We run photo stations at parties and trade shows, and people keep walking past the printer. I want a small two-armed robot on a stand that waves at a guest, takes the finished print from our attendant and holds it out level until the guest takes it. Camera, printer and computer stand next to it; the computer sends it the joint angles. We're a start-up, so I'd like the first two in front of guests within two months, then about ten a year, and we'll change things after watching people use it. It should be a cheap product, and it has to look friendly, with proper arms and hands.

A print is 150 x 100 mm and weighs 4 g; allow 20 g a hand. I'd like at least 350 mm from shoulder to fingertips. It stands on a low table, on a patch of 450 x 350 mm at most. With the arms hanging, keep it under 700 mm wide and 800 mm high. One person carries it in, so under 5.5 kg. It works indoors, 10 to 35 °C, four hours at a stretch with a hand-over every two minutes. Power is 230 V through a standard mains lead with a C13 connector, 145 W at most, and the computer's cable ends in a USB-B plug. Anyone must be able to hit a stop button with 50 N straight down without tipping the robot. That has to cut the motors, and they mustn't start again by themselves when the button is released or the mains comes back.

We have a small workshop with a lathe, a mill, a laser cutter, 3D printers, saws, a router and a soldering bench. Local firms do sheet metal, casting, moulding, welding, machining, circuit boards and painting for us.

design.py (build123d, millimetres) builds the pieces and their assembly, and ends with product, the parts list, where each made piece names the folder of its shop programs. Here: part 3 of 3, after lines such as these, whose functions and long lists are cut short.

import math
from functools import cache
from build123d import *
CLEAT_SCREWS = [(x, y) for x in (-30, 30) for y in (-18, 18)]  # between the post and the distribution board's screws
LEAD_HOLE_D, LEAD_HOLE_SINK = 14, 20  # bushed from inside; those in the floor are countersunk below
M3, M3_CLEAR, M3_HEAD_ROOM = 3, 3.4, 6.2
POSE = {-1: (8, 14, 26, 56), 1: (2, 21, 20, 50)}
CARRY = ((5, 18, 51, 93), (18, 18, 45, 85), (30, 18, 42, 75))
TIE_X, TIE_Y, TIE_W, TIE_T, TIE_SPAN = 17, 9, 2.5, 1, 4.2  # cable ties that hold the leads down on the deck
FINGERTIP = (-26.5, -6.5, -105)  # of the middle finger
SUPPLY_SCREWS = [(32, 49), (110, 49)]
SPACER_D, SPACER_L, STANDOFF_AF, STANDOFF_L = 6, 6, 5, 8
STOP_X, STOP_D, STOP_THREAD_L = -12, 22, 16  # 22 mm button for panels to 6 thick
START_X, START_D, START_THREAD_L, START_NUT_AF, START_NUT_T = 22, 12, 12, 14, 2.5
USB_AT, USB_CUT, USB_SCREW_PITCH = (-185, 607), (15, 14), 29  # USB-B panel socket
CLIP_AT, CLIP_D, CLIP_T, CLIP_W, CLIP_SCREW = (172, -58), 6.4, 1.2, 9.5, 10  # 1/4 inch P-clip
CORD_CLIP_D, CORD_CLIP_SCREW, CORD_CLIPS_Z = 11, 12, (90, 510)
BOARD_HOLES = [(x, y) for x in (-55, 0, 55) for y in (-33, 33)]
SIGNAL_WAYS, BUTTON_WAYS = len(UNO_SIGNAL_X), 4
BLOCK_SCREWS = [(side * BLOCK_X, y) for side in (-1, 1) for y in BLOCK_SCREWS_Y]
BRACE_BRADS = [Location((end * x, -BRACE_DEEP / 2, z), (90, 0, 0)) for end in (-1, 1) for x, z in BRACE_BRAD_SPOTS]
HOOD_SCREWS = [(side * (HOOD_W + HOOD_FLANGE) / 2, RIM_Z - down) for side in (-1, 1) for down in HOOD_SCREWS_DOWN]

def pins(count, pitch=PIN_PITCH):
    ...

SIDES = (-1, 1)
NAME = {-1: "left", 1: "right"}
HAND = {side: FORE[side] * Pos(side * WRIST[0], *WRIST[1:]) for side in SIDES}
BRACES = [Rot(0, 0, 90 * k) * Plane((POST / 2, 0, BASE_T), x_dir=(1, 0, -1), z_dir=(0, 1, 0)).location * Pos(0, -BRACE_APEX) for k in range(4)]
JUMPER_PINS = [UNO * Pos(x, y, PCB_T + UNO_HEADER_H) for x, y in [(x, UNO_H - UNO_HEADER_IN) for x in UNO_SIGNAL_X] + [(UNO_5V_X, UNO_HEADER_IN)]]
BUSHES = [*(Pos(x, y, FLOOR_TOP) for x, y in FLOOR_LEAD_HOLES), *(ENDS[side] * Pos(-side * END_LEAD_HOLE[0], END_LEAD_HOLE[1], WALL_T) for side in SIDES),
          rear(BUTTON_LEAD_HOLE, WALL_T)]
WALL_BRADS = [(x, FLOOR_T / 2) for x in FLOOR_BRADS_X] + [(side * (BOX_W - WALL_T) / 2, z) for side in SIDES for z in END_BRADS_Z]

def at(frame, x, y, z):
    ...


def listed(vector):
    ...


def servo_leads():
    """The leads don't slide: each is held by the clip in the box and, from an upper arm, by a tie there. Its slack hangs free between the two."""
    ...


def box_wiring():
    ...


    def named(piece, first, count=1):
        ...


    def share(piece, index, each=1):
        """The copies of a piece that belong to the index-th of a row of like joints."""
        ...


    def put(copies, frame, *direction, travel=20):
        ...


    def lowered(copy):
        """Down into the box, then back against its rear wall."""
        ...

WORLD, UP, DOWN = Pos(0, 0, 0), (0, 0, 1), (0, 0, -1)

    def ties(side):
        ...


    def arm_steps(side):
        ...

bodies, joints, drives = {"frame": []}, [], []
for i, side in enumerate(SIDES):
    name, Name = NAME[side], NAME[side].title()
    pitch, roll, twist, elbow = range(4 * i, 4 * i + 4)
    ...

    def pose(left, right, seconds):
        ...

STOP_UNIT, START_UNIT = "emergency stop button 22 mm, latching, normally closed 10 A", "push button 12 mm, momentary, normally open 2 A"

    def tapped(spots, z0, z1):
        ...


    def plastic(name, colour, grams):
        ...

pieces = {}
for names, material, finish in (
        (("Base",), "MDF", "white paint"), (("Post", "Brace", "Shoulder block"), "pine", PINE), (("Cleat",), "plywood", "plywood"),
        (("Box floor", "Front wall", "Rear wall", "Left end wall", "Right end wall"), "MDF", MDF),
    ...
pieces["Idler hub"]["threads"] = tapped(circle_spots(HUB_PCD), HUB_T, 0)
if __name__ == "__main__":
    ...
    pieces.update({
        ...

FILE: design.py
        "Bearing inner ring": {"bought": "BEARING 684"}, "Bearing outer ring": {"bought": "BEARING 684"},
        "Supply": {"bought": "caged switching power supply 230 V to 6 V 20 A 120 W, with earth terminal", "material": "aluminium", "finish": "zinc steel", "grams": 400,
                   "threads": [{"male": False, "d": M3, "pitch": 0.5, "from": [x, 0, z], "to": [x, -5, z]} for x, z in SUPPLY_SCREWS]},
        "Mains inlet": plastic("IEC 60320 C14 inlet 250 V 10 A with T2A fuse and two-pole rocker switch", "black", 30),
        "Stop button": {**plastic(STOP_UNIT, "red", 20), "threads": [{"male": True, "d": STOP_D, "pitch": 1.5, "from": [0, 0, 0], "to": [0, 0, STOP_THREAD_L]}]},
        "Stop contacts": {**plastic(STOP_UNIT + ", ring nut with contact block", "black", 25), "threads": [{"male": False, "d": STOP_D, "pitch": 1.5, "from": [0, 0, 0], "to": [0, 0, 12]}]},
        "Start button": {**plastic(START_UNIT, "green", 4), "threads": [{"male": True, "d": START_D, "pitch": 0.75, "from": [0, 0, 0], "to": [0, 0, START_THREAD_L]}]},
        "Start nut": {"bought": f"panel nut M{START_D} x 0.75", "material": "brass", "finish": "brass",
                      "threads": [{"male": False, "d": START_D, "pitch": 0.75, "from": [0, 0, 0], "to": [0, 0, START_NUT_T]}]},
        "USB socket": {**plastic("USB-B panel socket of a 0.3 m extension lead", "#1e4fb4", 10), "threads": tapped(pins(2, USB_SCREW_PITCH), 0, 6)},
        "USB plug": plastic("USB-B plug of a 0.3 m extension lead", "#1e4fb4", 10),
        "Controller": {"bought": "Arduino Uno R3 microcontroller board 5 V 0.3 W", "material": "FR4", "finish": "#14608c plastic", "grams": 25},
        "Rail terminal": plastic("PCB screw terminal 2-way 9.52 mm 32 A", "#2a6fc0", 7),
        "Relay": plastic("PCB relay, 6 V 0.15 A coil, normally open 30 A", "black", 26),
        "Servo fuse": plastic("resettable fuse, holds 1.5 A, opens at 3 A", "yellow", 0.8),
        "Stop fuse": plastic("resettable fuse, holds 0.25 A, opens at 0.5 A", "yellow", 0.8),
        "Signal header": plastic("keyed pin header 10-way 2.54 mm 3 A", "white", 1), "Signal plug": plastic("keyed crimp plug 10-way 2.54 mm 3 A", "black", 1.5),
        "Button header": plastic("keyed pin header 4-way 2.54 mm 3 A", "white", 0.5), "Button plug": plastic("keyed crimp plug 4-way 2.54 mm 3 A", "black", 0.7),
        "Servo header": plastic("keyed pin header 3-way 2.54 mm 3 A", "white", 0.4), "Servo plug": plastic("keyed servo plug 3-way 2.54 mm 3 A", "black", 0.6),
        "Jumper pin": plastic("jumper wire pin plug 2.54 mm", "black", 0.2), "Jumper socket": plastic("jumper wire socket plug 2.54 mm", "black", 0.2),
        "Standoff": {"bought": f"hexagon pillar M3 x {STANDOFF_L}, tapped through", "material": "brass", "finish": "brass", "threads": tapped([(0, 0)], 0, STANDOFF_L)},
        "Lead clip": plastic(f"nylon cable P-clip {CLIP_D} mm", "white", 0.6), "Cord clip": plastic(f"nylon cable P-clip {CORD_CLIP_D} mm", "white", 1),
        "Lead bush": plastic(f"barbed nylon push-in cable grommet for a {LEAD_HOLE_D} mm hole", "black", 0.8), "Lead tie": plastic(f"nylon cable tie {TIE_W} mm", "white", 0.1),
        "Spacer": plastic(f"nylon spacer 3.2 x {SPACER_D} x {SPACER_L}", "white", 0.2)})

    walls = ["Front wall-1", "Rear wall-1", "Left end wall-1", "Right end wall-1"]
    soldered = ["Rail terminal-1", "Relay-1", *named("Servo fuse", 1, 8), "Stop fuse-1", "Signal header-1", "Button header-1", *named("Servo header", 1, 8)]
    brads, board_screws = len(WALL_BRADS), len(BOARD_HOLES)
    FORWARD, BACK = (0, -1, 0), (0, 1, 0)
    product = {
        "name": "Photographer robot",
        "yearly": 10,
        "pieces": pieces,
        "bodies": bodies,
        "joins": [*([c, "Post-1", "glue"] for c in named("Brace", 1, 4)),
                  ["Cleat-1", "Post-1", "glue"], *([c, "Box floor-1", "glue"] for c in ("Cleat-1", *named("Shoulder block", 1, 2), *walls)),
                  *([a, b, "glue"] for a in walls[:2] for b in walls[2:]),
                  # The knurled inserts are melted in with a hot tip, not pressed cold
                  *([a, b, "press"] for a, b in zip(named("Idler insert", 1, 4), ("Left cradle-1", "Left upper arm-1", "Right cradle-1", "Right upper arm-1"))),
                  *([c, f"{NAME[side].title()} hand-1", "press"] for i, side in enumerate(SIDES) for c in share("Wrist insert", i, 2)),
                  *([a, b, "press"] for a, b in zip(named("Bearing outer ring", 1, 4), named("Idler hub", 1, 4))),
                  *([c, "Distribution board-1", "solder"] for c in soldered),
                  *([a, b, "press"] for a, b in zip(named("Servo plug", 1, 8), named("Servo header", 1, 8))), ["Signal plug-1", "Signal header-1", "press"],
                  ["Button plug-1", "Button header-1", "press"],
                  *([c, "Controller-1", "press"] for c in ("USB plug-1", *named("Jumper pin", 1, len(JUMPER_PINS)))),
                  *([a, b, "press"] for a, b in zip(named("Lead bush", 1, len(BUSHES)), ("Box floor-1", "Box floor-1", *walls[2:], "Rear wall-1"))),
                  *([c, f"{NAME[side].title()} upper arm-1", "tie"] for side in SIDES for c in ties(side))],
        # Each range is the axis's own; the controller keeps the pitch within PITCH_LIMITS, and the hands off the post, the box and each other.
        # Pitch and twist overhang on the servos' own ball bearings, as is usual in such arms.
        "joints": joints,
        "drives": drives,
        "tools": [{"on": f"{NAME[side].title()} hand-1", "at": listed(at(HAND[side], side * FINGERTIP[0], *FINGERTIP[1:])), "payload_kg": 0.02} for side in SIDES],
        # Mains, 230 V 1.3 A: C14 inlet with fuse and switch -> live, neutral and earth wires -> supply, all under the mains cover.
        # Servo rail, 6 V 20 A from the supply: two 2.5 mm2 wires -> 32 A rail terminal -> 30 A relay -> a resettable fuse for each servo -> eight 3 A headers.
        #   Each servo holds its own bridge and potentiometer, stalls at 2.5 A (20 A in all), and has a three-wire lead of 0.33 mm2:
        #   headers 1 to 4 left pitch, roll, twist, elbow; 5 to 8 the same on the right. There are no brakes and no fan.
        #   Each fuse holds 1.5 A for good, passes a start, and opens on a jam or a short; it is sure to open at 3 A.
        # Stop circuit, 6 V 0.15 A, fused: the start button pulls the relay in, which then holds itself from the rail; both ways lead through the stop button.
        #   The stop, or a loss of mains, drops the relay and cuts all drives. They stay off when the stop is released, until start is pressed.
        # Logic, 5 V 0.5 A from the computer: USB socket -> blue lead -> controller. Its pins D10 to D3 and ground -> signal plug -> 220 ohm -> headers 1 to 8.
        #   D2 reads the rail through a divider: while that is off the controller sends no pulses, and after a start it wakes the servos one by one, arms hanging.
        # Computer, webcam, printer and their cords stand apart. Each servo's lead is one length without a coupling, soldered to the servo's own board.
        "cables": servo_leads() + box_wiring(),
        # Each servo is centred before its horn goes on. The M3 screws in splines, horns, hubs and inserts get thread locker, on the thread only;
        # those that bear on a print are tightened to 0.15 N m.
        "order": [
            {"put": ["Base-1"]}, put(["Post-1"], WORLD, *UP), put(["Post screw-1"], WORLD, *DOWN, travel=70),
            *(step for k, place in enumerate(BRACES) for step in (put(share("Brace", k), place, *FORWARD), put(share("Brace brad", k, len(BRACE_BRADS)), place, *FORWARD, travel=30))),
            put(named("Brace screw", 1, 4), WORLD, *DOWN, travel=50),
            {"group": "box", "steps": [
                {"put": ["Box floor-1"]}, put(["Cleat-1", *named("Shoulder block", 1, 2)], WORLD, *DOWN), put(named("Floor screw", 1, len(CLEAT_SCREWS + BLOCK_SCREWS)), WORLD, *UP, travel=30),
                *(step for i, side in enumerate(SIDES) for step in (put([walls[2 + i]], WORLD, side, 0, 0), put(share("End brad", i, 2), WORLD, side, 0, 0, travel=30))),
                put(["Rear wall-1"], WORLD, *BACK), put(share("Wall brad", 0, brads), WORLD, *BACK, travel=30),
                put(["Front wall-1"], WORLD, *FORWARD), put(share("Wall brad", 1, brads), WORLD, *FORWARD, travel=30)]},
            put(["@box"], WORLD, *UP, travel=40), put(["Post screw-2"], WORLD, *UP, travel=100),
            *arm_steps(-1), *arm_steps(1),
            *(put([c], place, *UP, travel=15) for c, place in zip(named("Lead bush", 1, len(BUSHES)), BUSHES)),
            put(["Mains inlet-1"], WORLD, *BACK, travel=40), put(named("Inlet screw", 1, 2), WORLD, *BACK),
            {"group": "buttons", "steps": [{"put": ["Button hood-1"]}, put(["Stop button-1", "Start button-1"], WORLD, *UP, travel=30),
                                           put(["Start nut-1"], WORLD, *DOWN, travel=40), put(["Stop contacts-1"], WORLD, *DOWN, travel=40)]},
            put(["@buttons"], WORLD, *BACK), put(named("Hood screw", 1, len(HOOD_SCREWS)), WORLD, *BACK),
            put(["USB socket-1", "Supply-1"], WORLD, *UP, travel=90), put(named("Panel screw", 1, 4), WORLD, *BACK),
            {"group": "controller", "steps": [{"put": ["Controller-1"]}, put(named("Standoff", 1, 4), WORLD, *BACK), put(named("Controller screw", 1, 4), WORLD, *FORWARD)]},
            put(["@controller"], WORLD, *UP, travel=90), put(named("Panel screw", 5, 4), WORLD, *BACK),
            {"group": "board", "steps": [{"put": ["Distribution board-1"]}, put(soldered, WORLD, *UP)]},
            put(named("Spacer", 1, board_screws), WORLD, *UP, travel=90), put(["@board"], WORLD, *UP, travel=90), put(named("Board screw", 1, board_screws), WORLD, *UP, travel=90),
            lowered("Mains cover-1"), put(named("Cover screw", 1, 2), WORLD, *UP, travel=90), put(["Cover wall screw-1"], WORLD, *BACK),
            put(named("Lead clip", 1, 2), WORLD, *UP, travel=90), put(named("Clip screw", 1, 2), WORLD, *UP, travel=90),
            put(named("Cord clip", 1, 2), WORLD, *BACK), put(named("Cord clip screw", 1, 2), WORLD, *BACK),
            put(["Signal plug-1", "Button plug-1", *named("Servo plug", 1, 8)], WORLD, *UP, travel=80), put(["USB plug-1"], WORLD, -1, 0, 0, travel=15),
            {"put": [f"Jumper pin-{len(JUMPER_PINS)}"], "path": [[0, -8, 0], [0, 0, 80]]},
            *(put([c], WORLD, *FORWARD) for c in named("Jumper pin", 1, SIGNAL_WAYS)), put(["Jumper socket-1"], WORLD, *FORWARD)],
        # It waves to the visitor and brings its hands together, thumbs up. A 150 x 100 print is laid flat on them, across both thumbs and forefingers,
        # and lies there by its own weight, so the servos' backlash can't loosen it. The arms hold it out, wait while it is taken, and go back.
        "show": [*(pose((0, 0, 10, 30), (95, -50, twist, 100), seconds) for twist, seconds in ((-20, 1.6), (15, 0.6), (-20, 0.6))),
                 *(pose(CARRY[k], CARRY[k], seconds) for k, seconds in ((0, 1.5), (0, 0.4), (1, 0.5), (2, 0.5), (2, 0.5))),
                 pose(POSE[-1], POSE[1], 0.8)],
        "spec": {"grams": 4830,
                 "size": [570, None, 700], "volts": 230, "watts": 145,  # the height is over the stop button
                 "loads": [*({"joint": drive["joint"], "newton_metres": drive["peak"]} for drive in drives),
                           {"on": "Stop button-1", "newtons": 50, "way": list(DOWN)}]},
    }
